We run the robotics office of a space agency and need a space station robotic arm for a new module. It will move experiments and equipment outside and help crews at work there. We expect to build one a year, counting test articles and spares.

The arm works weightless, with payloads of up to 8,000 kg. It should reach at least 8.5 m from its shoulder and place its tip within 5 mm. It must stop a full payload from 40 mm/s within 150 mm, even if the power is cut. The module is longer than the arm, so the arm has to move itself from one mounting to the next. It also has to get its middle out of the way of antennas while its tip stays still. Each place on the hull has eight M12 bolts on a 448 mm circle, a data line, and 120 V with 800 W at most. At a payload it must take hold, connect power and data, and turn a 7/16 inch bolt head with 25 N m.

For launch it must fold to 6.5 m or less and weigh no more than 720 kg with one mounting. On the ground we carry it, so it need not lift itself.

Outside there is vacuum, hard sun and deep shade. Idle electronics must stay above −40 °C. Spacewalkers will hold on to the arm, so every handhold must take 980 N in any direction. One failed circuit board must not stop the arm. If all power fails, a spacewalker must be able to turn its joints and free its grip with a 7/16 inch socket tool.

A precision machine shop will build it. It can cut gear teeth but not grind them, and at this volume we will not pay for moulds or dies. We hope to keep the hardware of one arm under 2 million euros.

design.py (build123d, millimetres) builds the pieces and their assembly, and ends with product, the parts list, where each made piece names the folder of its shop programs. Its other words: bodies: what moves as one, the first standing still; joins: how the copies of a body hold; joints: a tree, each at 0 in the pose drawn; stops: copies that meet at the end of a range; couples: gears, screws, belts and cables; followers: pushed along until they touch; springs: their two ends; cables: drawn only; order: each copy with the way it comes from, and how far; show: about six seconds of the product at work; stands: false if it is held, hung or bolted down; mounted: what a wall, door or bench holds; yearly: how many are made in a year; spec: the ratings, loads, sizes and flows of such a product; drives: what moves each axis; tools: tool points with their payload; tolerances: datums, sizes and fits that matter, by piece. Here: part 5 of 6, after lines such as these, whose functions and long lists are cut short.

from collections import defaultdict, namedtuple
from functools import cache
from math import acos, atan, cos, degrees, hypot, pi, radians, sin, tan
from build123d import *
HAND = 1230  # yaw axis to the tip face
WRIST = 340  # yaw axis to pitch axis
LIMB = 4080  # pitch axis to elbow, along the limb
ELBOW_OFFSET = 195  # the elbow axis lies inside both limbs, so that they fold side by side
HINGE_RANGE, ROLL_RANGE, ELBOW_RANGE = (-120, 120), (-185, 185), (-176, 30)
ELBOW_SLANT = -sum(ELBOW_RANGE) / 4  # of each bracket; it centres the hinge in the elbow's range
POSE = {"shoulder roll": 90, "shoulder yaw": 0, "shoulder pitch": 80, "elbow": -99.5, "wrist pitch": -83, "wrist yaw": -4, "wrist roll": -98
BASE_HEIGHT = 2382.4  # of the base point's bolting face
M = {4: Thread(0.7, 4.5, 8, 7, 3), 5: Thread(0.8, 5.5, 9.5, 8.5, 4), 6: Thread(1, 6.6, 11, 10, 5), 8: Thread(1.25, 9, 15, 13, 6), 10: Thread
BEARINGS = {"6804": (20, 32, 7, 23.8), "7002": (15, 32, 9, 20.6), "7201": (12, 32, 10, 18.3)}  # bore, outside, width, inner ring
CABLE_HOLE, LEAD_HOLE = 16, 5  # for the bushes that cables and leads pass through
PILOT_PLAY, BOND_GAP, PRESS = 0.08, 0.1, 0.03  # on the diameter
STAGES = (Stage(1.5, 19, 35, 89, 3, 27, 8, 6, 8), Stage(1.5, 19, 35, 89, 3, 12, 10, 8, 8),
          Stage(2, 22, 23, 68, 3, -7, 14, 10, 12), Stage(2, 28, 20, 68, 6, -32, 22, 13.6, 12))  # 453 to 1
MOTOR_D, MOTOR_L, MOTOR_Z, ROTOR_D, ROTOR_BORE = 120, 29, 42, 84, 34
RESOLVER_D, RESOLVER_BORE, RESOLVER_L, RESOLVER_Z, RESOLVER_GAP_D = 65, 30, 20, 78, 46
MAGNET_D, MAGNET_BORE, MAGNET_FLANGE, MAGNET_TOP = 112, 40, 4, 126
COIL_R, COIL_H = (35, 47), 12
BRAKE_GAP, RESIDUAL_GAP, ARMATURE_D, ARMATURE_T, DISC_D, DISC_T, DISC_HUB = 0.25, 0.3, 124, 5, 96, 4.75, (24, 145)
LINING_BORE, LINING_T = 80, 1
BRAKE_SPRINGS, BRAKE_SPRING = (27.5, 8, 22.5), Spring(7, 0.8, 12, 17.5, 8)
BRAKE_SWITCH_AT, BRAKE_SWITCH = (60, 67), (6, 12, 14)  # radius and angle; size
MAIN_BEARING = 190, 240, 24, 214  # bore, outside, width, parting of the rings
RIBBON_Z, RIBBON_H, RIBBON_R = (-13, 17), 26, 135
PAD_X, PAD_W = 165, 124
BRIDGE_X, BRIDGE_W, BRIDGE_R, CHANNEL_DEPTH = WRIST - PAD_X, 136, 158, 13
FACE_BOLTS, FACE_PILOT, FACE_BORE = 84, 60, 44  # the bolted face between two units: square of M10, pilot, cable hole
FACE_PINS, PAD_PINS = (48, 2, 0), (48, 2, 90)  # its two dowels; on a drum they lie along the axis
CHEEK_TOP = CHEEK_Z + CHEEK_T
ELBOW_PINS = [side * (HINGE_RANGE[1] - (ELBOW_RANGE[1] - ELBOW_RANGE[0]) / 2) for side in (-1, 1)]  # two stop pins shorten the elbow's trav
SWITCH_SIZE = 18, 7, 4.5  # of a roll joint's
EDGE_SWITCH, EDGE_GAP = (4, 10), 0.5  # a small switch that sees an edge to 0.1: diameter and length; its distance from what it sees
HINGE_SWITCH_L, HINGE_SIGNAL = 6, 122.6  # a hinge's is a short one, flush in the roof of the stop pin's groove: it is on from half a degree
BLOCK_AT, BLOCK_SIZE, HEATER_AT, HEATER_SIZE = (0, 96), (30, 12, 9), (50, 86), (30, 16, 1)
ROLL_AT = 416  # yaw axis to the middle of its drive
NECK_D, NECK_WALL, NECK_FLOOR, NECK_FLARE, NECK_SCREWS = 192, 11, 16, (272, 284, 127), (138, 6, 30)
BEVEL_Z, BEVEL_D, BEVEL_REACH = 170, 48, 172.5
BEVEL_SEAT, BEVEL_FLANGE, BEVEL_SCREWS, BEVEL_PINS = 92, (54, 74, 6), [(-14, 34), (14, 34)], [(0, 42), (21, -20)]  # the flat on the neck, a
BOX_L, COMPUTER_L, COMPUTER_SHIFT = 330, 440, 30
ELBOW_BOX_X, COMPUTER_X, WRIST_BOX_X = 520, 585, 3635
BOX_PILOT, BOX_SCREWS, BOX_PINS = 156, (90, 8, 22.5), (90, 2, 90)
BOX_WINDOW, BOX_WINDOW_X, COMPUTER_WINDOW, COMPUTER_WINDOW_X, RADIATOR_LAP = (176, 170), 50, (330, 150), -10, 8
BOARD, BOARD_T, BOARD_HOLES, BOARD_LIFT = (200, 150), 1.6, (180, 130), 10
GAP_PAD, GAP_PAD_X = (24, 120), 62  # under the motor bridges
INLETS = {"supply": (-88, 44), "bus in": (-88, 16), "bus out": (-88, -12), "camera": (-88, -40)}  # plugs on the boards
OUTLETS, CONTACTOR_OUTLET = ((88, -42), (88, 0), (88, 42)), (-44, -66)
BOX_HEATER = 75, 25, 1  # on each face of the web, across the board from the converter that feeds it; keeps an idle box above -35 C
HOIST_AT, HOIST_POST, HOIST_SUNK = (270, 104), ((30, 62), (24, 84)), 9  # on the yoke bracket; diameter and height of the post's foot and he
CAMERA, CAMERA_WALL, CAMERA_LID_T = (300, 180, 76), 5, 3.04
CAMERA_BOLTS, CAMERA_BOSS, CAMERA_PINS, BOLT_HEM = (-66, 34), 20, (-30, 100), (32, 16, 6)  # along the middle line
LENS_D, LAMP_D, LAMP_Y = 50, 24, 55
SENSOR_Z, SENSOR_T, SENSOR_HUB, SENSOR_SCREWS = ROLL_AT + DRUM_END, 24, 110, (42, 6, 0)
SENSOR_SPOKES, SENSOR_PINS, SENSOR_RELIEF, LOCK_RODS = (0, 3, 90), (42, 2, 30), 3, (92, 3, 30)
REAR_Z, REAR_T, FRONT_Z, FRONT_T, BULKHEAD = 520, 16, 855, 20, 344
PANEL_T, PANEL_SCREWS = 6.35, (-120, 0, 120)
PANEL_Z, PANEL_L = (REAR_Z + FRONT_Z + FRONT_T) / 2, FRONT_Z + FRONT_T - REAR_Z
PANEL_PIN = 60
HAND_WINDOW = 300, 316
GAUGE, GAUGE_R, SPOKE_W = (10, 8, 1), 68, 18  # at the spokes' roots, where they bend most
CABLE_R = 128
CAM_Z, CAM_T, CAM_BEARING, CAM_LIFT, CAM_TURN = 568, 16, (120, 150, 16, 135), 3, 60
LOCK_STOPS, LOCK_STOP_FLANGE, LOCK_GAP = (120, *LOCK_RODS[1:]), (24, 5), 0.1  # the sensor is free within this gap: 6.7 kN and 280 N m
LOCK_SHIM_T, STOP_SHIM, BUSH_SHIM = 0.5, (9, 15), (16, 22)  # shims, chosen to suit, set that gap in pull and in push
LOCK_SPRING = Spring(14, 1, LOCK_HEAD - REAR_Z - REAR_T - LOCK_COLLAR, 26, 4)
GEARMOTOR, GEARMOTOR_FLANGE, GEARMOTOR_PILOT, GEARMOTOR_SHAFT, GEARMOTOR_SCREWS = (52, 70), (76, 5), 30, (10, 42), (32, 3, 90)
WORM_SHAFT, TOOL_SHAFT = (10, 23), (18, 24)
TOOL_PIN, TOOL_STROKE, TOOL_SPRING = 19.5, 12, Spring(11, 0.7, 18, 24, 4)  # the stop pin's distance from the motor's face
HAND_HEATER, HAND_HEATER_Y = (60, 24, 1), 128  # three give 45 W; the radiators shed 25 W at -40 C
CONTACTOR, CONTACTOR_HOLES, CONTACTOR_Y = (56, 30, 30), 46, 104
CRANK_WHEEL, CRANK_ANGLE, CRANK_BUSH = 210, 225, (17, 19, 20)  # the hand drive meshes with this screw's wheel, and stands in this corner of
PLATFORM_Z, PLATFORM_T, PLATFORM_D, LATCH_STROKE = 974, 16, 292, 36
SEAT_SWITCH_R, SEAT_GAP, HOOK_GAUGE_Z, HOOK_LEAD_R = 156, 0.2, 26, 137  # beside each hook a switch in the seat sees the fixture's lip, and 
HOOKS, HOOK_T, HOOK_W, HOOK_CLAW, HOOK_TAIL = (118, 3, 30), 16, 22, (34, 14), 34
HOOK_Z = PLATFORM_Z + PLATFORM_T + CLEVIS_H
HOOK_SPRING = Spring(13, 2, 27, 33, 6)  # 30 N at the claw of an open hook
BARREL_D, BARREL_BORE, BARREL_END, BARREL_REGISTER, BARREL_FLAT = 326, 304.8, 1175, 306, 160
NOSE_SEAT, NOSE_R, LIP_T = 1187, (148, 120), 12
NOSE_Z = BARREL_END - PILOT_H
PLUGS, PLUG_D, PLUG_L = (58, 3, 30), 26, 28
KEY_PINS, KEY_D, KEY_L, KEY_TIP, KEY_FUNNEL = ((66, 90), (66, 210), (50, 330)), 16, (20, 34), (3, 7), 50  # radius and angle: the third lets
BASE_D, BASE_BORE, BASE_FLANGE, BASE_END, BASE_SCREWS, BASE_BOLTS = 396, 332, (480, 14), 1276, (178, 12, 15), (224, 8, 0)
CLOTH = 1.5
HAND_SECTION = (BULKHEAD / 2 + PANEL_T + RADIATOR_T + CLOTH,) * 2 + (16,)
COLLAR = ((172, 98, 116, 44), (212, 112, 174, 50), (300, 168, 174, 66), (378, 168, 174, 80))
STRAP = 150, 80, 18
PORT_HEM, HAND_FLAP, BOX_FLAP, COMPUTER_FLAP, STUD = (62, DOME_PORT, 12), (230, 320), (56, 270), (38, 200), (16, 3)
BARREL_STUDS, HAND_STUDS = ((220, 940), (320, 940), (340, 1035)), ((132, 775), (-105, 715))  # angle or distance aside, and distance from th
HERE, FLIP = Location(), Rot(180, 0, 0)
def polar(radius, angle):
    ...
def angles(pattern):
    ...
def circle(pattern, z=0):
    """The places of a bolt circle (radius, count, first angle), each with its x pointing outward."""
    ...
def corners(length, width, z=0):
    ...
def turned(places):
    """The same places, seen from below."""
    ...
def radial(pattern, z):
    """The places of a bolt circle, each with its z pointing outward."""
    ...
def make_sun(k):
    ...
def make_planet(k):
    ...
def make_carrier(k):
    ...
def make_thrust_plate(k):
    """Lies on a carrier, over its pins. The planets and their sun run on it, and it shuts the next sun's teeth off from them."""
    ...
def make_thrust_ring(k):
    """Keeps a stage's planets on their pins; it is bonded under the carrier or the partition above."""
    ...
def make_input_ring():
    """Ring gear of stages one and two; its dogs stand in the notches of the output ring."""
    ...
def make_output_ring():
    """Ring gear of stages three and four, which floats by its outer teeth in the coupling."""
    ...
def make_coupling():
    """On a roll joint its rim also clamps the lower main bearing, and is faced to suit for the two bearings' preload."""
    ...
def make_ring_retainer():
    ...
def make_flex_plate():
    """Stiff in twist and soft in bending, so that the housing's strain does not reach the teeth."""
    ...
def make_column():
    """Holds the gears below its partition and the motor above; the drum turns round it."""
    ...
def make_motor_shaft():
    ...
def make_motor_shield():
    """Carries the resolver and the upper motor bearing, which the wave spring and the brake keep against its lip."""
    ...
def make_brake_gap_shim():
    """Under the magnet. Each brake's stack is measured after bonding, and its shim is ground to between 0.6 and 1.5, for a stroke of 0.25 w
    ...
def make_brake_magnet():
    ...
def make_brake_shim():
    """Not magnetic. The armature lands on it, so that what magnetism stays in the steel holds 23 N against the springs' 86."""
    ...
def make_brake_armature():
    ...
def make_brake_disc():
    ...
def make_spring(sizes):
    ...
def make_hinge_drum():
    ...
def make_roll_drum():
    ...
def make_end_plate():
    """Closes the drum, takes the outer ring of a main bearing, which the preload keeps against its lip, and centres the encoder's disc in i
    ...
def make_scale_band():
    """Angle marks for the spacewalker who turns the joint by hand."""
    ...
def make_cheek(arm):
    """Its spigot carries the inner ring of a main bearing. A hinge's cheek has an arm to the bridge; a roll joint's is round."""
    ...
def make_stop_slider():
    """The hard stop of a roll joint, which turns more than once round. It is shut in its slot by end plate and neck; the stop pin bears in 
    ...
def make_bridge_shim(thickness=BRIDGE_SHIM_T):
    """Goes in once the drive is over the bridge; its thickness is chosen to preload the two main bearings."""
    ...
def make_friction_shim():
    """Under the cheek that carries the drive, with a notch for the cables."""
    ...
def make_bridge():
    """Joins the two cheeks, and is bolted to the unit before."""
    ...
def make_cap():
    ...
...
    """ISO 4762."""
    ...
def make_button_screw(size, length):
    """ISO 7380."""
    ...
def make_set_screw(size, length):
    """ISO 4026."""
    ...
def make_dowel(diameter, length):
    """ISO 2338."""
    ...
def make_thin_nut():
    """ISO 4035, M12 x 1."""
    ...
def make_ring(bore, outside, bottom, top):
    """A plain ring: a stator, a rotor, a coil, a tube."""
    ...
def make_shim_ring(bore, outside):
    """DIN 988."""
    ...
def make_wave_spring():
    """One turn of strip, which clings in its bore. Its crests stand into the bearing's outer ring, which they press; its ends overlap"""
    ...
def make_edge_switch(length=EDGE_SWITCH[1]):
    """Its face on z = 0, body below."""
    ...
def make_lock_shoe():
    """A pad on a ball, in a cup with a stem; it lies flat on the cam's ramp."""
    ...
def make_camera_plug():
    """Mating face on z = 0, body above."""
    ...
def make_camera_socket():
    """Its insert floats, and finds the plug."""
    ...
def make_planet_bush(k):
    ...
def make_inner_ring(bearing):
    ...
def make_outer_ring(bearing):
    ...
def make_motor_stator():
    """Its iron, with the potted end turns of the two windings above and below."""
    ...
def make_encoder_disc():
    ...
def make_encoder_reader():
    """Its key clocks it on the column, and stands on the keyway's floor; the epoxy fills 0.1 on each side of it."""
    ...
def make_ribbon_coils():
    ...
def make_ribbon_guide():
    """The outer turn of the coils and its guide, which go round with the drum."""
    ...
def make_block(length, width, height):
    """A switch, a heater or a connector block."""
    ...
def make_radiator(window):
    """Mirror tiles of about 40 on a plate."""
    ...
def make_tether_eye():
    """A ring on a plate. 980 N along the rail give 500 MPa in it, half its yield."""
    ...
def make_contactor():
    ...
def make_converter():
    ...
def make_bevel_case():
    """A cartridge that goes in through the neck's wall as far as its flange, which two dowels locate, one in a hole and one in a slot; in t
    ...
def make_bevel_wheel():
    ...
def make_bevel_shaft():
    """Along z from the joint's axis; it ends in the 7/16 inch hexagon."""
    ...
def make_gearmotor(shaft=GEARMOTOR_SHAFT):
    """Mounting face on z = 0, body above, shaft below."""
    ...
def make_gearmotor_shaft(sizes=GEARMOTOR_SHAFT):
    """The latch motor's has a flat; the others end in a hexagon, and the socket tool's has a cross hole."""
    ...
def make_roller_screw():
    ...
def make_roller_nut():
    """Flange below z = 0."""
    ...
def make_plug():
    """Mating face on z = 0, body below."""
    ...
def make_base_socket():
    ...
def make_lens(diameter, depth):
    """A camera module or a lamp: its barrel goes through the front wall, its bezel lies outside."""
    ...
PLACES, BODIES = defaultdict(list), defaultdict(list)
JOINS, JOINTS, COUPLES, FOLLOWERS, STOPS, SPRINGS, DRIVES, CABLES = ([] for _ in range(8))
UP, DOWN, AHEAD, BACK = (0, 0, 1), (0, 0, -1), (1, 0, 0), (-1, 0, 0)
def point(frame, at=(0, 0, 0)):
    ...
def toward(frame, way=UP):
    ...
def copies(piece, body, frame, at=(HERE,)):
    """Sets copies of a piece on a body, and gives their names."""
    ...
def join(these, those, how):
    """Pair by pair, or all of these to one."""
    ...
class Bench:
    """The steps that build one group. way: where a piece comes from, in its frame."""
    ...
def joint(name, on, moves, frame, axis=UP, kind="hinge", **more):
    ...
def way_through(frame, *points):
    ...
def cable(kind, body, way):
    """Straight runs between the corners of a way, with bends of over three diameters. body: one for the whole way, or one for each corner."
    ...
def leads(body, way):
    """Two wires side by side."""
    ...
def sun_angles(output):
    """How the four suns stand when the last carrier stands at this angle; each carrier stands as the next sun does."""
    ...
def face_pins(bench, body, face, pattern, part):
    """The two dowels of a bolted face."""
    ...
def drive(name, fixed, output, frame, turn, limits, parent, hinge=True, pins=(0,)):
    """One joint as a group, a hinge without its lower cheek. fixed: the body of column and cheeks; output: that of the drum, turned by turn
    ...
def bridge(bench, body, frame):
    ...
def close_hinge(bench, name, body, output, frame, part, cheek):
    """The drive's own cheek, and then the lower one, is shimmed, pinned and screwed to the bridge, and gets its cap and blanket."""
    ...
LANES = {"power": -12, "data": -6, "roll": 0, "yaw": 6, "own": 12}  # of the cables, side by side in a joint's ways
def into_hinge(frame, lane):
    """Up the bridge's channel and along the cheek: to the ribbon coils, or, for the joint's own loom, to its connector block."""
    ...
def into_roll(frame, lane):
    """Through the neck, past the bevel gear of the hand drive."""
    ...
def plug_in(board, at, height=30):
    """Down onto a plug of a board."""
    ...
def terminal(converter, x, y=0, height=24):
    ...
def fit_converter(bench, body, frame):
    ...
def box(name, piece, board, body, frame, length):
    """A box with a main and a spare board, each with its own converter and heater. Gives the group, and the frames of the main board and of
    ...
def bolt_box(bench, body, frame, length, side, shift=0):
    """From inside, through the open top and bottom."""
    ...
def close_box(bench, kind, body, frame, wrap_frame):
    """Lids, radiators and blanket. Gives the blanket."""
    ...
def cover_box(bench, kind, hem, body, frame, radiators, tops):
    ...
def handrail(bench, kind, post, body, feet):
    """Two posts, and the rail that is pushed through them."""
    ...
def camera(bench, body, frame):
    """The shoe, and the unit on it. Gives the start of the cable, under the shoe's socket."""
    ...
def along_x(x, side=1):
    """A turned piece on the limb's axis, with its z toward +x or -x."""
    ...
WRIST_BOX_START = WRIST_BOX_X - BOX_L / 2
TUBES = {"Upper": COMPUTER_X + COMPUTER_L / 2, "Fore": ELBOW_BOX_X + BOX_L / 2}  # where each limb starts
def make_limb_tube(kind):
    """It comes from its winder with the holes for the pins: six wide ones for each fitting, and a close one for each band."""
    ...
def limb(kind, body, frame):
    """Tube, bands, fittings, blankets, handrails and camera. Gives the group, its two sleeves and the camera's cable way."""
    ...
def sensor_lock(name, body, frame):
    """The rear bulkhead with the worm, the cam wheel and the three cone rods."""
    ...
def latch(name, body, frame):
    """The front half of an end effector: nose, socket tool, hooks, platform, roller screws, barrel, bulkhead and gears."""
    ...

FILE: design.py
def end_effector(bench, name, body, frame):
    """Built onto the force sensor of a roll joint."""
    sensor = [f"Force sensor-{len(PLACES['Force sensor'])}"]
    fronts, middle = circle((GAUGE_R, *SENSOR_SPOKES[1:]), SENSOR_FRONT), (SENSOR_RELIEF - SENSOR_T) / 2
    join(bench.fit("Strain gauge", body, frame, at=fronts + [at * Pos(0, SPOKE_W / 2, middle) * Rot(-90, 0, 0) for at in fronts]), sensor, "glue")  # six channels
    join(bench.fit("Dowel 8x16", body, frame, at=circle(SENSOR_PINS, REAR_Z - 8)), sensor, "press")
    funnel = bench.fit("Sensor funnel", body, frame * Pos(0, 0, REAR_Z - 2) * FLIP, DOWN, 160)
    bench.take(sensor_lock(name, body, frame), frame)
    bench.screws(8, 60, body, frame, circle(SENSOR_SCREWS, CAM_HUB_TOP - CAM_HUB_SUNK))
    bench.fit("Stop shim", body, frame, at=circle(LOCK_STOPS, LOCK_STOP_FLOOR))
    bench.fit("Lock stop", body, frame, at=circle(LOCK_STOPS))
    bench.screws(8, 50, body, frame, circle(LOCK_STOPS, LOCK_STOP_TOP))
    front, barrel, bulkhead = latch(name, body, frame)
    bulkheads = [f"Rear bulkhead-{len(PLACES['Rear bulkhead'])}"] + bulkhead
    bench.take(front, frame)
    board, converter = panel_frame(180) * Pos(0, 0, -BOARD_LIFT) * FLIP, panel_frame(0) * FLIP
    contactor = frame * converter * Pos(0, CONTACTOR_Y)
    radiators, tops, heaters = [], [], []
    for angle in (180, 0, 90, 270):
        side, at = Bench(f"{name} panel {angle}"), frame * panel_frame(angle)
        panel = side.fit("Side panel", body, at)
        if angle == 180:
            side.fit("Board spacer", body, frame * board, at=corners(*BOARD_HOLES, -BOARD_LIFT))
            join(side.fit("Gap pad", body, frame * board * Pos(GAP_PAD_X, 0, -BOARD_LIFT)), panel, "glue")
            side.fit("Drive board", body, frame * board)
            side.screws(4, 16, body, frame * board, corners(*BOARD_HOLES, BOARD_T))
        if angle == 0:
            fit_converter(side, body, frame * converter)
            side.fit("Contactor", body, contactor)
            side.screws(4, 10, body, contactor, [Pos(x * CONTACTOR_HOLES / 2, 0, 5) for x in (-1, 1)])
        if angle == 90:
            join(side.fit("Cable bush", body, at * Pos(CAMERA_PORT, 0)), panel, "glue")
        if angle in (0, 180):
            tops.append(at * Pos(0, 0, PANEL_T))
            radiators += side.fit("Hand radiator", body, tops[-1])
            heaters.append(at * FLIP * Pos(0, -CONTACTOR_Y))
            join(radiators[-1:] + side.fit("Hand heater", body, heaters[-1]), panel, "glue")
        bench.take(side, at)
        join(bench.fit("Dowel 6x16", body, at, travel=20, at=panel_holes([PANEL_PIN], -10)), bulkheads, "press")
        bench.screws(6, 16, body, at, panel_holes(PANEL_SCREWS), "Button screw")
    blanket = cover_box(bench, "Hand", "Hand", body, frame * panel_frame(0) * Pos(0, 0, -BULKHEAD / 2) * FLIP, radiators, tops)
    end = bench.fit("Hand end blanket", body, frame * Pos(0, 0, BARREL_Z + 2), travel=380)
    flap = bench.fit("Hand flap", body, frame * panel_frame(270) * Pos((HAND_FLAP[0] - HAND_WRAP_L) / 2 + 10, 0, HAND_SECTION[0] - BULKHEAD / 2))
    join(funnel + end + flap, blanket, "sew")
    for (aside, z), cloth, lift in zip(HAND_STUDS, (blanket, flap), (0, 2 * CLOTH)):
        join(bench.fit("Blanket stud", body, frame * panel_frame(270) * Pos(z - PANEL_Z, aside, HAND_SECTION[0] - BULKHEAD / 2 + lift)), cloth, "glue")
    sleeve = bench.wrap("Barrel blanket", body, frame * Plane(origin=(0, 0, 0), x_dir=(0, 0, 1), z_dir=(0, 1, 0)).location)
    join(sleeve, barrel, "glue")  # hook-and-loop tape
    for angle, z in BARREL_STUDS:
        join(bench.fit("Blanket stud", body, frame * radial((SLEEVES["Barrel"][2] - 0.2, 1, angle), z)[0]), sleeve, "glue")
    for angle in angles(HOOKS):
        handrail(bench, "Short", "Hand post", body, [frame * foot for foot in hand_rail_feet(angle)])
    view = frame * panel_frame(90) * Pos(0, 0, PANEL_T)
    board, converter = frame * board, frame * converter
    cable("data", body, camera(bench, body, view) + way_through(view, (CAMERA_PORT, 0, -50)) + plug_in(board, INLETS["camera"], 44))
    through = lambda y: way_through(frame, (-CABLE_R - 3, y, ROLL_AT - RIBBON_Z[0]), (-CABLE_R - 3, y, REAR_FRONT + 30))
    cable("power", body, through(-4) + way_through(frame, (-100, -40, 640)) + terminal(converter, -30))
    cable("data", body, through(4) + plug_in(board, INLETS["bus in"], 34))
    leads(body, terminal(converter, -10, 14)[::-1] + plug_in(board, INLETS["supply"]))
    pole = lambda x, y: way_through(contactor, (x, y, CONTACTOR[2] + 24), (x, y, CONTACTOR[2]))
    cable("power", body, pole(10, -8)[::-1] + terminal(converter, 30, 0, 41))
    for k in (-1, 0, 1):  # the closing coil, the opening coil and the auxiliary contact
        leads(body, pole(-10, 8 * k)[::-1] + plug_in(board, (CONTACTOR_OUTLET[0] + 3 * k, CONTACTOR_OUTLET[1]), 40))
    heater_ways = [way_through(at, (0, 0, HAND_HEATER[2]), (0, 0, 50)) for at in heaters]
    window = polar(108, HOOKS[2] + 120)
    heater_ways.append(way_through(frame, (-20, HAND_HEATER_Y, BARREL_Z + HAND_HEATER[2]), (-20, HAND_HEATER_Y, BARREL_Z + 14), (*window, BARREL_Z + 14), (*window, 800)))
    for way, (x, y) in zip(heater_ways, OUTLETS):
        leads(body, way + plug_in(board, (x, y - 13), 36))
    for kind, at, end in zip(("power", "data", "data"), circle(PLUGS), (pole(10, 8), plug_in(board, INLETS["bus out"], 60), plug_in(board, (INLETS["bus out"][0], INLETS["bus out"][1] - 4), 70))):
        cable(kind, body, way_through(frame * at, (0, 0, HAND - 2 - PLUG_L), (0, 0, 800)) + end)
    leads(body, way_through(frame, (0, 0, BARREL_Z + GEARMOTOR[1]), (0, 0, BARREL_Z + GEARMOTOR[1] + 8)) + way_through(frame * circle(PLUGS)[1], (-5, 0, BARREL_Z + GEARMOTOR[1] + 8), (-5, 0, 805)) + plug_in(board, OUTLETS[0]))
    leads(body, way_through(frame, (0, 0, NOSE_Z - GEARMOTOR[1]), (0, 0, NOSE_Z - GEARMOTOR[1] - 20)) + way_through(frame * circle(PLUGS)[2], (-5, 0, NOSE_Z - GEARMOTOR[1] - 20), (-5, 0, 805)) + plug_in(board, OUTLETS[1]))
    leads(body, way_through(frame * WORM_MOTOR, (0, 0, GEARMOTOR[1]), (0, 0, GEARMOTOR[1] + 9), (70, 0, GEARMOTOR[1] + 9)) + plug_in(board, OUTLETS[2]))
    wall = (PLATFORM_D + BARREL_BORE) / 4  # the switches' leads lie between the platform and the barrel
    for k, (edge, at) in enumerate(zip(LATCH_SWITCHES, circle((0, *HOOKS[1:])))):
        inward = PLATFORM_D / 2 + EDGE_GAP - wall
        back = lambda z, inward: (z - edge.position.Z, 0, inward)
        way = way_through(frame * edge, (-EDGE_SWITCH[0] / 2, 0, inward), back(PLATFORM_Z - 30, inward), back(BARREL_Z + 30, 26), back(795, 26))
        leads(body, way + plug_in(board, (OUTLETS[0][0], OUTLETS[0][1] + 8), 40))
        z = NOSE_SEAT - EDGE_SWITCH[1] + 1.5
        way = way_through(frame * at, (SEAT_SWITCH_R - EDGE_SWITCH[0] / 2, 0, z), (wall, 0, z), (wall, 0, PLATFORM_Z - 40), (128, 0, BARREL_Z + 30), (128, 0, 795))
        leads(body, way + plug_in(board, (OUTLETS[1][0], OUTLETS[1][1] + 8), 40))
        z = HOOK_Z + HOOK_GAUGE_Z  # a gauge's leads hang in a loop, which gives the platform its stroke
        way = way_through(frame * at, (HOOKS[0] + HOOK_W / 2 + GAUGE[2], 0, z), (HOOK_LEAD_R, 0, z), (HOOK_LEAD_R, 0, PLATFORM_Z - 12), (110, 38, PLATFORM_Z - 34), (96, -14, BARREL_Z + 25), (96, -14, 795))
        leads([f"{name} hook {k + 1}"] * 2 + [f"{name} latch"] * 2 + [body] * 4, way + plug_in(board, (OUTLETS[0][0], OUTLETS[0][1] + 4), 48))
    for k, angle in enumerate(angles(SENSOR_SPOKES)):
        z, step = (SENSOR_FRONT + REAR_Z) / 2, 30 if angle < 180 else -30
        arc = [(*polar(GAUGE_R, a), z) for a in range(int(angle) + step, 180, step)]
        way = way_through(frame, *arc, (-100, 14 * (k - 1), z), (4 - CABLE_R, 14 * (k - 1), z), (4 - CABLE_R, 14 * (k - 1), 590)) + plug_in(board, (OUTLETS[2][0], OUTLETS[2][1] + 8), 44)
        leads(body, way_through(frame * fronts[k], (0, 0, GAUGE[2])) + way)
        leads(body, way_through(frame * fronts[k], (0, SPOKE_W / 2 + GAUGE[2], middle), (0, SPOKE_W / 2 + 7, middle), (0, SPOKE_W / 2 + 7, 4), (0, 0, 6), (0, 0, GAUGE[2])))


def half_frames(frame, side):
    """Frames of the pitch, yaw and roll joints and of the end effector, from that of their limb."""
    pitch = frame * Pos(LIMB, 0)
    yaw = pitch * Rot(0, 0, POSE[f"{side} pitch"]) * Pos(WRIST, 0) * Rot(-90, 0, 0)
    roll = yaw * Rot(0, 0, POSE[f"{side} yaw"]) * Plane((ROLL_AT, 0, 0), x_dir=(0, 0, -1), z_dir=(-1, 0, 0)).location
    return pitch, yaw, roll, roll * Rot(0, 0, POSE[f"{side} roll"]) * Pos(0, 0, ROLL_AT) * FLIP


def from_pose(name, limits):
    return [limit - POSE[name] for limit in limits]


def wrist(bench, side, body, frame, sleeve, bodies, inward):
    """All beyond a limb: box, pitch, yaw, roll and end effector. bodies: the three links, outward. inward: their parents lie toward the limb."""
    pitch, yaw, roll, hand = half_frames(frame, side)
    chain, at = (body, *bodies), frame * Pos(WRIST_BOX_X, 0)
    funnel = bench.fit("Wrist funnel", body, frame * along_x(WRIST_BOX_START, -1), DOWN, 220)
    group, board, converter = box(f"{side} box", "Electronics box", "Drive board", body, at, BOX_L)
    bench.take(group, frame, AHEAD)
    bolt_box(bench, body, at, BOX_L, -1)
    cone = frame * along_x(WRIST_BOX_X + BOX_L / 2)
    pinned = Bench(f"{side} cone")
    part = pinned.fit("Wrist cone", body, cone)
    face_pins(pinned, body, cone * FLIP, BOX_PINS, part)
    face_pins(pinned, body, cone * Pos(0, 0, CONE_L), FACE_PINS, part)
    bench.take(pinned, cone)
    bolt_box(bench, body, at, BOX_L, 1)
    blanket = close_box(bench, "Wrist box", body, at, at)
    join(funnel + bench.fit("Pitch funnel", body, frame * along_x(WRIST_BOX_X + BOX_L / 2), travel=120), blanket, "sew")
    join(funnel, [sleeve], "sew")
    handrail(bench, "Short", "Box rail post", body, [at * foot for foot in box_rail_feet(1)])
    for k, (axis, place) in enumerate((("pitch", pitch), ("yaw", yaw))):
        name, part = f"{side} {axis}", bridge(bench, chain[k], place)
        group, cheek = drive(name, chain[k], chain[k + 1], place, POSE[name], from_pose(name, HINGE_RANGE), chain[k + 1 - inward])
        bench.take(group, place, AHEAD, 120)
        close_hinge(bench, name, chain[k], chain[k + 1], place, part, cheek)
    name, neck = f"{side} roll", bench.fit("Roll neck", chain[2], roll, DOWN)
    bench.screws(10, 35, chain[2], roll, turned(corners(FACE_BOLTS, FACE_BOLTS, NECK_TOP - NECK_FLOOR)), travel=160)
    wheel = copies("Bevel wheel", f"{name} motor", roll * Rot(0, 0, sun_angles(POSE[name])[0]))
    crank = Plane((0, 0, BEVEL_Z), z_dir=(1, 0, 0)).location
    case, shaft = copies("Bevel case", chain[2], roll), copies("Bevel shaft", f"{name} hand drive", roll * crank)
    bench.put(case + wheel + shaft, roll, AHEAD, 130)
    join(bench.fit("Dowel 4x12", chain[2], roll * NECK_PORT, at=[Pos(*at, BEVEL_FLANGE[2] - 12) for at in BEVEL_PINS]), neck, "press")
    bench.screws(5, 14, chain[2], roll * NECK_PORT, [Pos(*at, BEVEL_FLANGE[2]) for at in BEVEL_SCREWS])
    joint(f"{name} hand drive", chain[2], f"{name} hand drive", roll * crank)
    COUPLES.append({"follows": f"{name} hand drive", "drive": f"{name} motor", "ratio": -1, "between": shaft + wheel, "unit": True})
    bench.take(drive(name, chain[2], chain[3], roll, POSE[name], from_pose(name, ROLL_RANGE), chain[3 - inward], False)[0], roll, DOWN)
    for place in circle(NECK_SCREWS, CHEEK_TOP + NECK_FLANGE):
        bench.lead(copies("Screw M8x20", chain[2], roll * place), roll * place, (0, 0, 22), (100, 0, 0))
    collar = yaw * Rot(0, 0, POSE[f"{side} yaw"])
    halves = [bench.fit(piece, chain[2], collar * face, travel=200)[0] for piece, face in (("Port collar", FLIP), ("Collar", HERE))]
    join(halves[:1], halves[1:], "sew")
    join(halves[:1], case, "glue")  # hook-and-loop tape
    join(bench.fit("Port hem", chain[2], collar * FLIP * COLLAR_PORT), halves[:1], "sew")
    join(bench.fit("Blanket stud", chain[2], collar * FLIP * COLLAR_PORT * Pos(0, -PORT_HEM[0])), halves[:1], "glue")
    for half, face in zip(halves, (FLIP, HERE)):
        join(bench.fit("Strap", chain[2], collar * face * Pos(COLLAR[2][0], COLLAR[2][1] - STRAP[1] + STRAP[2], COLLAR[2][2]) * Rot(0, 0, 90)), [half], "sew")
    end_effector(bench, "hand" if inward else "foot", chain[3], hand)
    leave = lambda y: way_through(at, (BOX_L / 2 - 30, 2 * y, 44), (BOX_L / 2 + 20, y, 0))
    cable("power", body, terminal(converter, 30)[::-1] + leave(LANES["power"]) + into_hinge(pitch, "power"))
    cable("data", body, plug_in(board, INLETS["bus out"], 46)[::-1] + leave(LANES["data"]) + into_hinge(pitch, "data"))
    for lane, outlet in zip(("roll", "yaw", "own"), OUTLETS):
        cable("loom", body, plug_in(board, outlet)[::-1] + leave(LANES[lane]) + into_hinge(pitch, lane))
    for kind, lane in (("power", "power"), ("data", "data"), ("loom", "roll"), ("loom", "own")):
        cable(kind, chain[1], way_through(yaw, (RIBBON_R - WRIST, LANES[lane], 0)) + into_hinge(yaw, lane)[1:])
    for kind, lane in (("power", "power"), ("data", "data"), ("loom", "own")):
        cable(kind, chain[2], way_through(roll, (0, LANES[lane], ROLL_AT - RIBBON_R)) + into_roll(roll, lane)[1:])
    return board, converter

def lay_out():
    """The whole arm, from the elbow outward, and last onto its base point."""
    interior = 180 + POSE["elbow"]
    upper, fore = Pos(0, -ELBOW_OFFSET), Rot(0, 0, interior) * Pos(0, ELBOW_OFFSET)
    world = Pos(0, 0, BASE_HEIGHT + BASE_END) * Rot(0, 0, 90) * FLIP * half_frames(upper, "shoulder")[3].inverse()
    upper, fore, elbow = world * upper, world * fore, world * Rot(0, 0, interior + ELBOW_SLANT + 180)
    turn = 180 - interior - 2 * ELBOW_SLANT
    BODIES["base"] = []
    arm = Bench("arm")
    bracket = arm.fit("Yoke bracket", "forearm", fore * FLIP)
    face_pins(arm, "forearm", fore * FLIP * bracket_face(BRIDGE_X), FACE_PINS, bracket)
    face_pins(arm, "forearm", fore * along_x(ELBOW_BOX_X - BOX_L / 2), BOX_PINS, bracket)
    part = bridge(arm, "forearm", elbow)
    group, cheek = drive("elbow", "forearm", "upper arm", elbow, turn, [POSE["elbow"] - limit for limit in reversed(ELBOW_RANGE)], "upper arm", pins=ELBOW_PINS)
    arm.take(group, elbow, AHEAD, 120)
    close_hinge(arm, "elbow", "forearm", "upper arm", elbow, part, cheek)
    bracket = arm.fit("Drum bracket", "upper arm", upper, toward(bracket_face(PAD_X), DOWN))
    face_pins(arm, "upper arm", upper * along_x(COMPUTER_X - COMPUTER_L / 2), BOX_PINS, bracket)
    for place in turned(corners(FACE_BOLTS, FACE_BOLTS, -BRACKET_GRIP)):
        at = upper * bracket_face(PAD_X) * place
        arm.lead(copies("Screw M10x30", "upper arm", at), at, (0, 0, 32), (0, -3 * place.position.Y, 0))
    halves = (("Upper", "upper arm", upper, upper, "Computer", upper * Pos(COMPUTER_X, -COMPUTER_SHIFT), COMPUTER_L, COMPUTER_SHIFT, "Drum"),
              ("Fore", "forearm", fore, fore * FLIP, "Elbow box", fore * Pos(ELBOW_BOX_X, 0) * Rot(0, 0, 180), BOX_L, 0, "Yoke"))
    for kind, body, frame, own, box_kind, at, length, shift, bracket in halves:
        first = kind == "Upper"
        group, board, converter = box(box_kind.lower(), "Computer box" if first else "Electronics box", "Computer board" if first else "Drive board", body, at, length)
        arm.take(group, frame, AHEAD)
        bolt_box(arm, body, at, length, -1 if first else 1, shift)
        group, sleeves, lead = limb(kind, body, own)
        funnel = group.fit("Computer funnel" if first else "Elbow funnel", body, own * along_x(TUBES[kind]), DOWN, 220)
        arm.take(group, frame, AHEAD)
        bolt_box(arm, body, at, length, 1 if first else -1, shift)
        blanket = close_box(arm, box_kind, body, at, at if first else frame * Pos(ELBOW_BOX_X, 0))
        wrapped = arm.wrap(f"{bracket} bracket blanket", body, own)
        join(funnel + wrapped, blanket, "sew")
        join(arm.fit("Blanket stud", body, own * bracket_stud(bracket)), wrapped, "glue")
        join(funnel, sleeves[:1], "sew")
        if not first:
            handrail(arm, "Short", "Box rail post", body, [at * foot for foot in box_rail_feet(-1)])
            arm.fit("Hoist post", body, own * HOIST_SEAT, travel=100)
            arm.screws(8, 90, body, own * HOIST_SEAT, [Pos(0, 0, HOIST_POST[1][1] - HOIST_SUNK)])
        links = ("shoulder pitch link", "shoulder yaw link", "base") if first else ("wrist pitch link", "wrist yaw link", "hand")
        far_board, far_converter = wrist(arm, "shoulder" if first else "wrist", body, frame, sleeves[1], links, not first)
        tube = lambda y: way_through(frame, (TUBES[kind] - 30, y, 40), (WRIST_BOX_START + 30, y, 40))
        cable("power", body, terminal(converter, 30 if first else -30)[::-1] + tube(20 if first else -20) + terminal(far_converter, -30))
        cable("data", body, plug_in(board, INLETS["bus out"], 46)[::-1] + tube(0) + plug_in(far_board, INLETS["bus in"]))
        cable("data", body, lead + way_through(own, (TUBES[kind] - 30, 40, 30 if first else -30)) + plug_in(board, INLETS["camera"], 60))
        if first:
            for line, z, end in (("power", -4, terminal(converter, -30)), ("data", 4, plug_in(board, INLETS["bus in"]))):
                cable(line, body, way_through(elbow * Rot(0, 0, turn), (RIBBON_R, 0, z), (PAD_X + 24, 0, z), (PAD_X + 56, 0, 28 + z)) + way_through(frame, (COMPUTER_X - COMPUTER_L / 2 + 30, -z, 40)) + end)
        else:
            for line, lane, start in (("power", "power", terminal(converter, 30)), ("data", "data", plug_in(board, INLETS["bus in"], 46)), ("loom", "own", plug_in(board, OUTLETS[1]))):
                y = LANES[lane]
                cable(line, body, start[::-1] + way_through(at, (BOX_L / 2 - 30, y, 44)) + way_through(elbow, (-BRIDGE_X - 72, y, 24), (-BRIDGE_X - 40, y, 0)) + into_hinge(elbow, lane)[1:])
    foot, base = half_frames(upper, "shoulder")[3], Bench("base point")
    cup = base.fit("Base cup", "base", foot)
    join(base.fit("Base socket", "base", foot, DOWN, at=circle(PLUGS, HAND + 2)), cup, "glue")
    join(base.fit("Key pin", "base", foot, DOWN, at=key_places(HAND + 2 - KEY_L[1])), cup, "press")
    arm.take(base, foot)
    for angle in (0, 180):
        arm.fit("Base lip", "base", foot * Rot(0, 0, angle), (0, 1, 0), 200)
    for place in turned(circle(BASE_SCREWS, NOSE_SEAT)):
        arm.lead(copies("Screw M10x30", "base", foot * place), foot * place, (0, 0, 32), (200, 0, 0))
    return arm.steps, fore


ORDER, FOREARM = lay_out()

if __name__ == "__main__":
    assembly = Compound(children=[
        *[place * make_yoke_bracket() for place in PLACES["Yoke bracket"]],  # Yoke bracket
        *[place * make_bridge() for place in PLACES["Bridge"]],  # Bridge
        *[place * make_column() for place in PLACES["Column"]],  # Column
        *[place * make_wave_spring() for place in PLACES["Wave spring"]],  # Wave spring
        *[place * make_inner_ring(BEARINGS["6804"]) for place in PLACES["Motor bearing inner ring"]],  # Motor bearing inner ring
        *[place * make_outer_ring(BEARINGS["6804"]) for place in PLACES["Motor bearing outer ring"]],  # Motor bearing outer ring
        *[place * make_motor_shaft() for place in PLACES["Motor shaft"]],  # Motor shaft
        *[place * make_motor_stator() for place in PLACES["Motor stator"]],  # Motor stator
        *[place * make_ring(ROTOR_BORE, ROTOR_D, MOTOR_Z, MOTOR_Z + MOTOR_L) for place in PLACES["Motor rotor"]],  # Motor rotor
        *[place * make_ring(RESOLVER_GAP_D + 0.6, RESOLVER_D, RESOLVER_Z, RESOLVER_Z + RESOLVER_L) for place in PLACES["Resolver stator"]],  # Resolver stator
        *[place * make_ring(RESOLVER_BORE, RESOLVER_GAP_D, RESOLVER_Z, RESOLVER_Z + RESOLVER_L) for place in PLACES["Resolver rotor"]],  # Resolver rotor
        *[place * make_motor_shield() for place in PLACES["Motor shield"]],  # Motor shield
        *[place * make_brake_gap_shim() for place in PLACES["Brake gap shim"]],  # Brake gap shim
        *[place * make_brake_magnet() for place in PLACES["Brake magnet"]],  # Brake magnet
        *[place * make_ring(2 * COIL_R[0] + 0.2, 2 * COIL_R[1] - 0.2, MAGNET_TOP - COIL_H, MAGNET_TOP - 0.5) for place in PLACES["Brake coil"]],  # Brake coil
        *[place * make_ring(3.4, LEAD_HOLE - BOND_GAP, COIL_R[1] - MAGNET_D / 2 + 1, 0) for place in PLACES["Lead bush"]],  # Lead bush
        *[place * make_spring(BRAKE_SPRING) for place in PLACES["Brake spring"]],  # Brake spring
        *[place * make_brake_armature() for place in PLACES["Brake armature"]],  # Brake armature
        *[place * make_brake_disc() for place in PLACES["Brake disc"]],  # Brake disc
        *[place * make_sun(0) for place in PLACES["Sun 1"]],  # Sun 1
        *[place * make_ribbon_coils() for place in PLACES["Ribbon coils"]],  # Ribbon coils
        *[place * make_ribbon_guide() for place in PLACES["Ribbon guide"]],  # Ribbon guide
        *[place * make_encoder_reader() for place in PLACES["Encoder reader"]],  # Encoder reader
        *[place * make_encoder_disc() for place in PLACES["Encoder disc"]],  # Encoder disc
        *[place * make_hinge_drum() for place in PLACES["Hinge drum"]],  # Hinge drum
        *[place * make_end_plate() for place in PLACES["End plate"]],  # End plate
        *[place * make_scale_band() for place in PLACES["Scale band"]],  # Scale band
        *[place * make_inner_ring(MAIN_BEARING) for place in PLACES["Main bearing inner ring"]],  # Main bearing inner ring
        *[place * make_outer_ring(MAIN_BEARING) for place in PLACES["Main bearing outer ring"]],  # Main bearing outer ring
        *[place * make_cheek(True) for place in PLACES["Cheek"]],  # Cheek
        *[place * make_block(*BLOCK_SIZE) for place in PLACES["Connector block"]],  # Connector block
        *[place * make_block(*HEATER_SIZE) for place in PLACES["Heater"]],  # Heater
        *[place * make_block(*SWITCH_SIZE) for place in PLACES["Limit switch"]],  # Limit switch
        *[place * make_edge_switch() for place in PLACES["Edge switch"]],  # Edge switch
        *[place * make_edge_switch(HINGE_SWITCH_L) for place in PLACES["Hinge switch"]],  # Hinge switch
        *[place * make_input_ring() for place in PLACES["Input ring"]],  # Input ring
        *[place * make_carrier(0) for place in PLACES["Carrier 1"]],  # Carrier 1
        *[place * make_planet(0) for place in PLACES["Planet 1"]],  # Planet 1
        *[place * make_planet_bush(0) for place in PLACES["Planet bush 1"]],  # Planet bush 1
        *[place * make_sun(1) for place in PLACES["Sun 2"]],  # Sun 2
        *[place * make_carrier(1) for place in PLACES["Carrier 2"]],  # Carrier 2
        *[place * make_planet(1) for place in PLACES["Planet 2"]],  # Planet 2
        *[place * make_planet_bush(1) for place in PLACES["Planet bush 2"]],  # Planet bush 2
        *[place * make_sun(2) for place in PLACES["Sun 3"]],  # Sun 3
        *[place * make_output_ring() for place in PLACES["Output ring"]],  # Output ring
        *[place * make_carrier(2) for place in PLACES["Carrier 3"]],  # Carrier 3
        *[place * make_planet(2) for place in PLACES["Planet 3"]],  # Planet 3
        *[place * make_planet_bush(2) for place in PLACES["Planet bush 3"]],  # Planet bush 3
        *[place * make_sun(3) for place in PLACES["Sun 4"]],  # Sun 4
        *[place * make_coupling() for place in PLACES["Coupling"]],  # Coupling
        *[place * make_ring_retainer() for place in PLACES["Ring retainer"]],  # Ring retainer
        *[place * make_carrier(3) for place in PLACES["Carrier 4"]],  # Carrier 4
        *[place * make_planet(3) for place in PLACES["Planet 4"]],  # Planet 4
        *[place * make_planet_bush(3) for place in PLACES["Planet bush 4"]],  # Planet bush 4
        *[place * make_flex_plate() for place in PLACES["Flex plate"]],  # Flex plate
        *[place * make_cap() for place in PLACES["Cap"]],  # Cap
        *[place * make_dome(True) for place in PLACES["Port dome"]],  # Port dome
        *[place * make_dome(False) for place in PLACES["Dome"]],  # Dome
        *[place * make_drum_bracket() for place in PLACES["Drum bracket"]],  # Drum bracket
        *[place * make_computer_box() for place in PLACES["Computer box"]],  # Computer box
        *[place * make_board() for place in PLACES["Computer board"]],  # Computer board
        *[place * make_converter() for place in PLACES["Converter"]],  # Converter
        *[place * make_limb_tube("Upper") for place in PLACES["Upper limb tube"]],  # Upper limb tube
        *[place * make_limb_band() for place in PLACES["Limb band"]],  # Limb band
        *[place * make_limb_fitting() for place in PLACES["Limb fitting"]],  # Limb fitting
        *[place * make_ring(8, CABLE_HOLE - BOND_GAP, 0, CAMERA_WALL) for place in PLACES["Cable bush"]],  # Cable bush
        *[place * make_sleeve("Inner limb") for place in PLACES["Inner limb blanket"]],  # Inner limb blanket
        *[place * make_sleeve("Outer limb") for place in PLACES["Outer limb blanket"]],  # Outer limb blanket
        *[place * make_limb_cover("Limb flap") for place in PLACES["Limb flap"]],  # Limb flap
        *[place * make_limb_cover("Limb seam") for place in PLACES["Limb seam"]],  # Limb seam
        *[place * make_rail("Long") for place in PLACES["Long rail"]],  # Long rail
        *[place * make_rail("Short") for place in PLACES["Short rail"]],  # Short rail
        *[place * make_rail_post() for place in PLACES["Rail post"]],  # Rail post
        *[place * make_rail_cap() for place in PLACES["Rail cap"]],  # Rail cap
        *[place * make_camera_shoe() for place in PLACES["Camera shoe"]],  # Camera shoe
        *[place * make_camera_socket() for place in PLACES["Camera socket"]],  # Camera socket
        *[place * make_camera_plug() for place in PLACES["Camera plug"]],  # Camera plug
        *[place * make_camera_case() for place in PLACES["Camera case"]],  # Camera case
        *[place * make_lens(LENS_D - BOND_GAP, 80) for place in PLACES["Camera module"]],  # Camera module
        *[place * make_lens(LAMP_D - BOND_GAP, 40) for place in PLACES["Lamp"]],  # Lamp
        *[place * make_camera_lid() for place in PLACES["Camera lid"]],  # Camera lid
        *[place * make_camera_hood() for place in PLACES["Camera hood"]],  # Camera hood
        *[place * make_strap() for place in PLACES["Strap"]],  # Strap
        *[place * make_funnel("Computer") for place in PLACES["Computer funnel"]],  # Computer funnel
        *[place * make_computer_lid() for place in PLACES["Computer lid"]],  # Computer lid
        *[place * make_radiator(COMPUTER_WINDOW) for place in PLACES["Computer radiator"]],  # Computer radiator
        *[place * make_box_blanket("Computer") for place in PLACES["Computer blanket"]],  # Computer blanket
        *[place * make_window_hem(COMPUTER_WINDOW) for place in PLACES["Computer window hem"]],  # Computer window hem
        *[place * make_bracket_blanket("Drum") for place in PLACES["Drum bracket blanket"]],  # Drum bracket blanket
        *[place * make_funnel("Wrist") for place in PLACES["Wrist funnel"]],  # Wrist funnel
        *[place * make_electronics_box() for place in PLACES["Electronics box"]],  # Electronics box
        *[place * make_board() for place in PLACES["Drive board"]],  # Drive board
        *[place * make_wrist_cone() for place in PLACES["Wrist cone"]],  # Wrist cone
        *[place * make_box_lid() for place in PLACES["Box lid"]],  # Box lid
        *[place * make_radiator(BOX_WINDOW) for place in PLACES["Box radiator"]],  # Box radiator
        *[place * make_box_blanket("Wrist box") for place in PLACES["Wrist box blanket"]],  # Wrist box blanket
        *[place * make_window_hem(BOX_WINDOW) for place in PLACES["Box window hem"]],  # Box window hem
        *[place * make_funnel("Pitch") for place in PLACES["Pitch funnel"]],  # Pitch funnel
        *[place * make_rail_post() for place in PLACES["Box rail post"]],  # Box rail post
        *[place * make_roll_neck() for place in PLACES["Roll neck"]],  # Roll neck
        *[place * make_bevel_wheel() for place in PLACES["Bevel wheel"]],  # Bevel wheel
        *[place * make_bevel_case() for place in PLACES["Bevel case"]],  # Bevel case
        *[place * make_bevel_shaft() for place in PLACES["Bevel shaft"]],  # Bevel shaft
        *[place * make_roll_drum() for place in PLACES["Roll drum"]],  # Roll drum
        *[place * make_cheek(False) for place in PLACES["Roll cheek"]],  # Roll cheek
        *[place * make_roll_output() for place in PLACES["Roll output"]],  # Roll output
        *[place * make_force_sensor() for place in PLACES["Force sensor"]],  # Force sensor
        *[place * make_collar(True) for place in PLACES["Port collar"]],  # Port collar
        *[place * make_collar(False) for place in PLACES["Collar"]],  # Collar
        *[place * make_block(*GAUGE) for place in PLACES["Strain gauge"]],  # Strain gauge
        *[place * make_funnel("Sensor") for place in PLACES["Sensor funnel"]],  # Sensor funnel
        *[place * make_rear_bulkhead() for place in PLACES["Rear bulkhead"]],  # Rear bulkhead
        *[place * make_spring(LOCK_SPRING) for place in PLACES["Lock spring"]],  # Lock spring
        *[place * make_lock_rod() for place in PLACES["Lock rod"]],  # Lock rod
        *[place * make_lock_shoe() for place in PLACES["Lock shoe"]],  # Lock shoe
        *[place * make_cam_spacer() for place in PLACES["Cam spacer"]],  # Cam spacer
        *[place * make_cam_hub() for place in PLACES["Cam hub"]],  # Cam hub
        *[place * make_inner_ring(CAM_BEARING) for place in PLACES["Cam bearing inner ring"]],  # Cam bearing inner ring
        *[place * make_outer_ring(CAM_BEARING) for place in PLACES["Cam bearing outer ring"]],  # Cam bearing outer ring
        *[place * make_cam_wheel() for place in PLACES["Cam wheel"]],  # Cam wheel
        *[place * make_cam_clamp() for place in PLACES["Cam clamp"]],  # Cam clamp
        *[place * make_worm_bracket() for place in PLACES["Worm bracket"]],  # Worm bracket
        *[place * make_gearmotor() for place in PLACES["Gearmotor"]],  # Gearmotor
        *[place * make_gearmotor_shaft(WORM_SHAFT) for place in PLACES["Gearmotor shaft"]],  # Gearmotor shaft
        *[place * make_worm() for place in PLACES["Worm"]],  # Worm
        *[place * make_inner_ring(BEARINGS["7002"]) for place in PLACES["Worm bearing inner ring"]],  # Worm bearing inner ring
        *[place * make_outer_ring(BEARINGS["7002"]) for place in PLACES["Worm bearing outer ring"]],  # Worm bearing outer ring
        *[place * make_worm_cap() for place in PLACES["Worm cap"]],  # Worm cap
        *[place * make_nose() for place in PLACES["Nose"]],  # Nose
        *[place * make_plug() for place in PLACES["Plug"]],  # Plug
        *[place * make_tool_socket() for place in PLACES["Tool socket"]],  # Tool socket
        *[place * make_hook_guide() for place in PLACES["Hook guide"]],  # Hook guide
        *[place * make_platform() for place in PLACES["Platform"]],  # Platform
        *[place * make_clevis() for place in PLACES["Clevis"]],  # Clevis
        *[place * make_hook() for place in PLACES["Hook"]],  # Hook
        *[place * make_spring(HOOK_SPRING) for place in PLACES["Hook spring"]],  # Hook spring
        *[place * make_roller_screw() for place in PLACES["Roller screw"]],  # Roller screw
        *[place * make_roller_nut() for place in PLACES["Roller nut"]],  # Roller nut
        *[place * make_inner_ring(BEARINGS["7201"]) for place in PLACES["Screw bearing inner ring"]],  # Screw bearing inner ring
        *[place * make_outer_ring(BEARINGS["7201"]) for place in PLACES["Screw bearing outer ring"]],  # Screw bearing outer ring
        *[place * make_barrel() for place in PLACES["Barrel"]],  # Barrel
        *[place * make_front_bulkhead() for place in PLACES["Front bulkhead"]],  # Front bulkhead
        *[place * make_latch_pinion() for place in PLACES["Latch pinion"]],  # Latch pinion
        *[place * make_latch_wheel() for place in PLACES["Latch wheel"]],  # Latch wheel
        *[place * make_side_panel() for place in PLACES["Side panel"]],  # Side panel
        *[place * make_board_spacer() for place in PLACES["Board spacer"]],  # Board spacer
        *[place * make_radiator(HAND_WINDOW) for place in PLACES["Hand radiator"]],  # Hand radiator
        *[place * make_block(*HAND_HEATER) for place in PLACES["Hand heater"]],  # Hand heater
        *[place * make_block(*BOX_HEATER) for place in PLACES["Box heater"]],  # Box heater
        *[place * make_box_blanket("Hand") for place in PLACES["Hand blanket"]],  # Hand blanket
        *[place * make_window_hem(HAND_WINDOW) for place in PLACES["Hand window hem"]],  # Hand window hem
        *[place * make_hand_end_blanket() for place in PLACES["Hand end blanket"]],  # Hand end blanket
        *[place * make_sleeve("Barrel") for place in PLACES["Barrel blanket"]],  # Barrel blanket
        *[place * make_hand_post() for place in PLACES["Hand post"]],  # Hand post
        *[place * make_limb_tube("Fore") for place in PLACES["Fore limb tube"]],  # Fore limb tube
        *[place * make_funnel("Elbow") for place in PLACES["Elbow funnel"]],  # Elbow funnel
        *[place * make_box_blanket("Elbow box") for place in PLACES["Elbow box blanket"]],  # Elbow box blanket
        *[place * make_bracket_blanket("Yoke") for place in PLACES["Yoke bracket blanket"]],  # Yoke bracket blanket
        *[place * make_hoist_post() for place in PLACES["Hoist post"]],  # Hoist post
        *[place * make_base_cup() for place in PLACES["Base cup"]],  # Base cup
        *[place * make_base_socket() for place in PLACES["Base socket"]],  # Base socket
        *[place * make_base_lip() for place in PLACES["Base lip"]],  # Base lip
        *[place * make_thrust_plate(0) for place in PLACES["Thrust plate 1"]],  # Thrust plate 1
        *[place * make_thrust_plate(1) for place in PLACES["Thrust plate 2"]],  # Thrust plate 2
        *[place * make_thrust_plate(2) for place in PLACES["Thrust plate 3"]],  # Thrust plate 3
        *[place * make_thrust_plate(3) for place in PLACES["Thrust plate 4"]],  # Thrust plate 4
        *[place * make_thrust_ring(0) for place in PLACES["Thrust ring 1"]],  # Thrust ring 1
        *[place * make_thrust_ring(1) for place in PLACES["Thrust ring 2"]],  # Thrust ring 2
        *[place * make_thrust_ring(2) for place in PLACES["Thrust ring 3"]],  # Thrust ring 3
        *[place * make_thrust_ring(3) for place in PLACES["Thrust ring 4"]],  # Thrust ring 4
        *[place * make_brake_shim() for place in PLACES["Brake shim"]],  # Brake shim
        *[place * make_ring(LINING_BORE, DISC_D, 0, LINING_T) for place in PLACES["Brake lining"]],  # Brake lining
        *[place * make_block(*BRAKE_SWITCH) for place in PLACES["Brake switch"]],  # Brake switch
        *[place * make_bridge_shim() for place in PLACES["Bridge shim"]],  # Bridge shim
        *[place * make_friction_shim() for place in PLACES["Friction shim"]],  # Friction shim
        *[place * make_stop_slider() for place in PLACES["Stop slider"]],  # Stop slider
        *[place * make_block(*GAP_PAD, BOARD_LIFT) for place in PLACES["Gap pad"]],  # Gap pad
        *[place * make_tether_eye() for place in PLACES["Tether eye"]],  # Tether eye
        *[place * make_lock_bush() for place in PLACES["Lock bush"]],  # Lock bush
        *[place * make_lock_stop() for place in PLACES["Lock stop"]],  # Lock stop
        *[place * make_shim_ring(*BUSH_SHIM) for place in PLACES["Bush shim"]],  # Bush shim
        *[place * make_shim_ring(*STOP_SHIM) for place in PLACES["Stop shim"]],  # Stop shim
        *[place * make_gearmotor() for place in PLACES["Latch gearmotor"]],  # Latch gearmotor
        *[place * make_gearmotor_shaft() for place in PLACES["Latch gearmotor shaft"]],  # Latch gearmotor shaft
        *[place * make_gearmotor(TOOL_SHAFT) for place in PLACES["Tool gearmotor"]],  # Tool gearmotor
        *[place * make_gearmotor_shaft(TOOL_SHAFT) for place in PLACES["Tool gearmotor shaft"]],  # Tool gearmotor shaft
        *[place * make_spring(TOOL_SPRING) for place in PLACES["Tool spring"]],  # Tool spring
        *[place * make_latch_crank() for place in PLACES["Latch crank"]],  # Latch crank
        *[place * make_ring(CRANK_BUSH[0] + 0.03, CRANK_BUSH[1] + PRESS, 0, CRANK_BUSH[2]) for place in PLACES["Crank bush"]],  # Crank bush
        *[place * make_contactor() for place in PLACES["Contactor"]],  # Contactor
        *[place * make_key_pin() for place in PLACES["Key pin"]],  # Key pin
        *[place * make_port_hem() for place in PLACES["Port hem"]],  # Port hem
        *[place * make_port_hem(BOLT_HEM) for place in PLACES["Bolt hem"]],  # Bolt hem
        *[place * make_flap(HAND_FLAP) for place in PLACES["Hand flap"]],  # Hand flap
        *[place * make_flap(BOX_FLAP) for place in PLACES["Box flap"]],  # Box flap
        *[place * make_flap(COMPUTER_FLAP) for place in PLACES["Computer flap"]],  # Computer flap
        *[place * make_ring(STUD[0] / 3, STUD[0], 0, STUD[1]) for place in PLACES["Blanket stud"]],  # Blanket stud
        *[place * make_button_screw(4, 8) for place in PLACES["Button screw M4x8"]],  # Button screw M4x8
        *[place * make_button_screw(4, 10) for place in PLACES["Button screw M4x10"]],  # Button screw M4x10
        *[place * make_button_screw(6, 16) for place in PLACES["Button screw M6x16"]],  # Button screw M6x16
        *[place * make_dowel(3, 24) for place in PLACES["Dowel 3x24"]],  # Dowel 3x24
        *[place * make_dowel(4, 12) for place in PLACES["Dowel 4x12"]],  # Dowel 4x12
        *[place * make_dowel(4, 20) for place in PLACES["Dowel 4x20"]],  # Dowel 4x20
        *[place * make_dowel(4, 24) for place in PLACES["Dowel 4x24"]],  # Dowel 4x24
        *[place * make_dowel(6, 16) for place in PLACES["Dowel 6x16"]],  # Dowel 6x16
        *[place * make_dowel(6, 20) for place in PLACES["Dowel 6x20"]],  # Dowel 6x20
        *[place * make_dowel(6, 35) for place in PLACES["Dowel 6x35"]],  # Dowel 6x35
        *[place * make_dowel(8, 10) for place in PLACES["Dowel 8x10"]],  # Dowel 8x10
        *[place * make_dowel(8, 14) for place in PLACES["Dowel 8x14"]],  # Dowel 8x14
        *[place * make_dowel(8, 16) for place in PLACES["Dowel 8x16"]],  # Dowel 8x16
        *[place * make_dowel(8, 18) for place in PLACES["Dowel 8x18"]],  # Dowel 8x18
        *[place * make_dowel(8, 28) for place in PLACES["Dowel 8x28"]],  # Dowel 8x28

        *[place * make_dowel(10, 24) for place in PLACES["Dowel 10x24"]],  # Dowel 10x24
        *[place * make_dowel(10, 40) for place in PLACES["Dowel 10x40"]],  # Dowel 10x40
        *[place * make_dowel(12, 22) for place in PLACES["Dowel 12x22"]],  # Dowel 12x22
        *[place * make_dowel(12, 24) for place in PLACES["Dowel 12x24"]],  # Dowel 12x24
        *[place * make_dowel(12, 28) for place in PLACES["Dowel 12x28"]],  # Dowel 12x28
        *[place * make_dowel(12, 40) for place in PLACES["Dowel 12x40"]],  # Dowel 12x40
        *[place * make_screw(4, 10) for place in PLACES["Screw M4x10"]],  # Screw M4x10
        *[place * make_screw(4, 12) for place in PLACES["Screw M4x12"]],  # Screw M4x12
        *[place * make_screw(4, 16) for place in PLACES["Screw M4x16"]],  # Screw M4x16
        *[place * make_screw(4, 30) for place in PLACES["Screw M4x30"]],  # Screw M4x30
        *[place * make_screw(4, 45) for place in PLACES["Screw M4x45"]],  # Screw M4x45
        *[place * make_screw(5, 14) for place in PLACES["Screw M5x14"]],  # Screw M5x14
        *[place * make_screw(5, 16) for place in PLACES["Screw M5x16"]],  # Screw M5x16
        *[place * make_screw(5, 20) for place in PLACES["Screw M5x20"]],  # Screw M5x20
        *[place * make_screw(6, 16) for place in PLACES["Screw M6x16"]],  # Screw M6x16
        *[place * make_screw(6, 20) for place in PLACES["Screw M6x20"]],  # Screw M6x20
        *[place * make_screw(6, 25) for place in PLACES["Screw M6x25"]],  # Screw M6x25
        *[place * make_screw(6, 30) for place in PLACES["Screw M6x30"]],  # Screw M6x30
        *[place * make_screw(6, 90) for place in PLACES["Screw M6x90"]],  # Screw M6x90
        *[place * make_screw(8, 14) for place in PLACES["Screw M8x14"]],  # Screw M8x14
        *[place * make_screw(8, 20) for place in PLACES["Screw M8x20"]],  # Screw M8x20
        *[place * make_screw(8, 30) for place in PLACES["Screw M8x30"]],  # Screw M8x30
        *[place * make_screw(8, 50) for place in PLACES["Screw M8x50"]],  # Screw M8x50
        *[place * make_screw(8, 60) for place in PLACES["Screw M8x60"]],  # Screw M8x60
        *[place * make_screw(8, 90) for place in PLACES["Screw M8x90"]],  # Screw M8x90
        *[place * make_screw(10, 30) for place in PLACES["Screw M10x30"]],  # Screw M10x30
        *[place * make_screw(10, 35) for place in PLACES["Screw M10x35"]],  # Screw M10x35
        *[place * make_set_screw(6, 8) for place in PLACES["Set screw M6x8"]],  # Set screw M6x8
        *[place * make_thin_nut() for place in PLACES["Thin nut M12x1"]],  # Thin nut M12x1
    ])

ALUMINIUM, GEAR_STEEL, STAINLESS, CLOTH_WHITE = "aluminium 6061-T6", "alloy steel 42CrMo4", "stainless steel 303", "#f1f0ec fabric"
MADE = {  # material and finish: the pieces
    (GEAR_STEEL, "silver"): [f"{kind} {k + 1}" for kind in ("Sun", "Planet") for k in range(len(STAGES))] + ["Input ring", "Output ring", "Coupling"],
    (GEAR_STEEL, "blackened steel"): ["Latch pinion", "Latch wheel", "Worm", "Hook", "Lock rod", "Tool socket", "Brake disc", "Key pin", "Stop slider"],
    ("stainless steel 420", "stainless steel"): [f"Carrier {k + 1}" for k in range(len(STAGES))] + ["Brake gap shim"],  # it grows with heat as the gears do
    (STAINLESS, "stainless steel"): ["Motor shaft", "Clevis", "Hook guide", "Board spacer", "Lock stop", "Latch crank", "Hoist post"],
    ("stainless steel 304", "stainless steel"): ["Flex plate", "Ring retainer", "Cam clamp", "Bridge shim", "Brake spring", "Hook spring", "Lock spring", "Tool spring"],
    ("titanium grade 2", "white paint"): ["End plate"],
    ("steel C45", "nickel steel"): ["Brake magnet", "Brake armature"],
    ("phosphor bronze", "bronze"): ["Cam wheel", "Lock bush", "Brake shim"] + [f"Thrust {kind} {k + 1}" for kind in ("plate", "ring") for k in range(len(STAGES))],
    (ALUMINIUM, "#c9b98f anodised aluminium"): ["Column", "Motor shield", "Roll neck", "Roll drum", "Roll output", "Electronics box", "Computer box", "Box lid", "Computer lid", "Wrist cone", "Drum bracket",
                                                "Yoke bracket", "Limb fitting", "Limb band", "Rear bulkhead", "Front bulkhead", "Cam hub", "Worm bracket", "Side panel", "Platform", "Barrel", "Nose",
                                                "Base lip", "Base cup", "Cam spacer", "Worm cap", "Camera shoe"],
    ("aluminium 7075-T6", "aluminium"): ["Force sensor"],
    (ALUMINIUM, "white paint"): ["Hinge drum", "Cheek", "Roll cheek", "Bridge", "Camera case", "Camera lid", "Rail cap", "Hand post", "Box rail post"],
    (ALUMINIUM, "#e2b81e anodised aluminium"): ["Rail post"],
    (ALUMINIUM, "#e9d21f anodised aluminium"): ["Long rail", "Short rail"],
    ("aluminium 5052-H32", "#c9b98f anodised aluminium"): ["Cap"],
    ("aluminium 5052-H32", "aluminium"): ["Scale band"],
    ("FR4", "green"): ["Drive board", "Computer board"],
    ("fabric", CLOTH_WHITE): [piece for piece in PLACES if piece.endswith(("blanket", "funnel", "hem", "ollar", "ome", "hood", "flap", "seam", "Strap"))],
}


def thread(size, places, depth, male=False, pitch=0):
    return [{"male": male, "d": size, "pitch": pitch or M[size].pitch, "from": point(place), "to": point(place, (0, 0, -depth))} for place in places]


BOUGHT = {  # what is ordered: {piece: (grams, finish)}
    "frameless brushless motor 120 x 29, two redundant two-phase windings, 30 V 52 W at stall, 17 ohm, 0.83 N m/A, 1.45 N m": {"Motor stator": (480, "copper"), "Motor rotor": (270, "steel")},
    "frameless resolver 65 x 30 x 20, single speed, two sets of windings": {"Resolver stator": (280, "copper"), "Resolver rotor": (140, "steel")},
    "potted brake coil 94 x 70 x 11.5, two windings of 45 ohm, 30 V 20 W to lift, 7 W held": {"Brake coil": (220, "copper")},
    "friction ring 96 x 80 x 1, steel with a lapped chromium oxide face": {"Brake lining": (16, "#39413a paint")},
    "inductive gap switch, switching at 0.4 mm, 5 V": {"Brake switch": (3, "black plastic")},
    "optical ring encoder, 18 bit, two read stations, 5 V": {"Encoder reader": (420, "black anodised aluminium"), "Encoder disc": (560, "aluminium")},
    "clock-spring harness, two PTFE-jacketed ribbon cable coils": {"Ribbon coils": (1500, "white plastic"), "Ribbon guide": (500, "white plastic")},
    "double-row angular contact ball bearing 190 x 240 x 24, 440C": {"Main bearing inner ring": (1100, "stainless steel"), "Main bearing outer ring": (1300, "stainless steel")},
    "ball bearing 6804 C4, 20 x 32 x 7": {"Motor bearing inner ring": (7, "steel"), "Motor bearing outer ring": (11, "steel")},
    "bearing preload wave spring, overlap type, for a 32 bore, 26.5 x 0.3, stainless, 2.5 free, 30 N at 1": {"Wave spring": (0.6, "stainless steel")},
    "crossed roller bearing RB 12016 C1, 120 x 150 x 16": {"Cam bearing inner ring": (330, "steel"), "Cam bearing outer ring": (390, "steel")},
    "angular contact ball bearing 7002 A, 15 x 32 x 9": {"Worm bearing inner ring": (12, "steel"), "Worm bearing outer ring": (19, "steel")},
    "angular contact ball bearing 7201 B, 12 x 32 x 10": {"Screw bearing inner ring": (13, "steel"), "Screw bearing outer ring": (24, "steel")},
    "self-aligning thrust pad 16 with stem, hardened and polished face 12, 10 kN": {"Lock shoe": (15, "steel")},
    "shim ring DIN 988, 9 x 15 x 0.5": {"Stop shim": (0.4, "steel")},
    "shim ring DIN 988, 16 x 22 x 0.5": {"Bush shim": (0.7, "steel")},
    "friction shim 0.2, steel foil with nickel and diamond, friction 0.5": {"Friction shim": (3, "nickel steel")},
    "polyamide cable bush 16 x 8 x 5": {"Cable bush": (1, "white plastic")},
    "polyamide lead bush 5 x 3.4 x 8": {"Lead bush": (0.1, "white plastic")},
    "keyed connector block, 51 ways": {"Connector block": (12, "#b9862f plastic")},
    "foil heater 30 V 7 W with thermostat and thermal fuse": {"Heater": (3, "#c8761e plastic")},
    "foil heater 30 V 15 W with thermostat and thermal fuse": {"Hand heater": (6, "#c8761e plastic")},
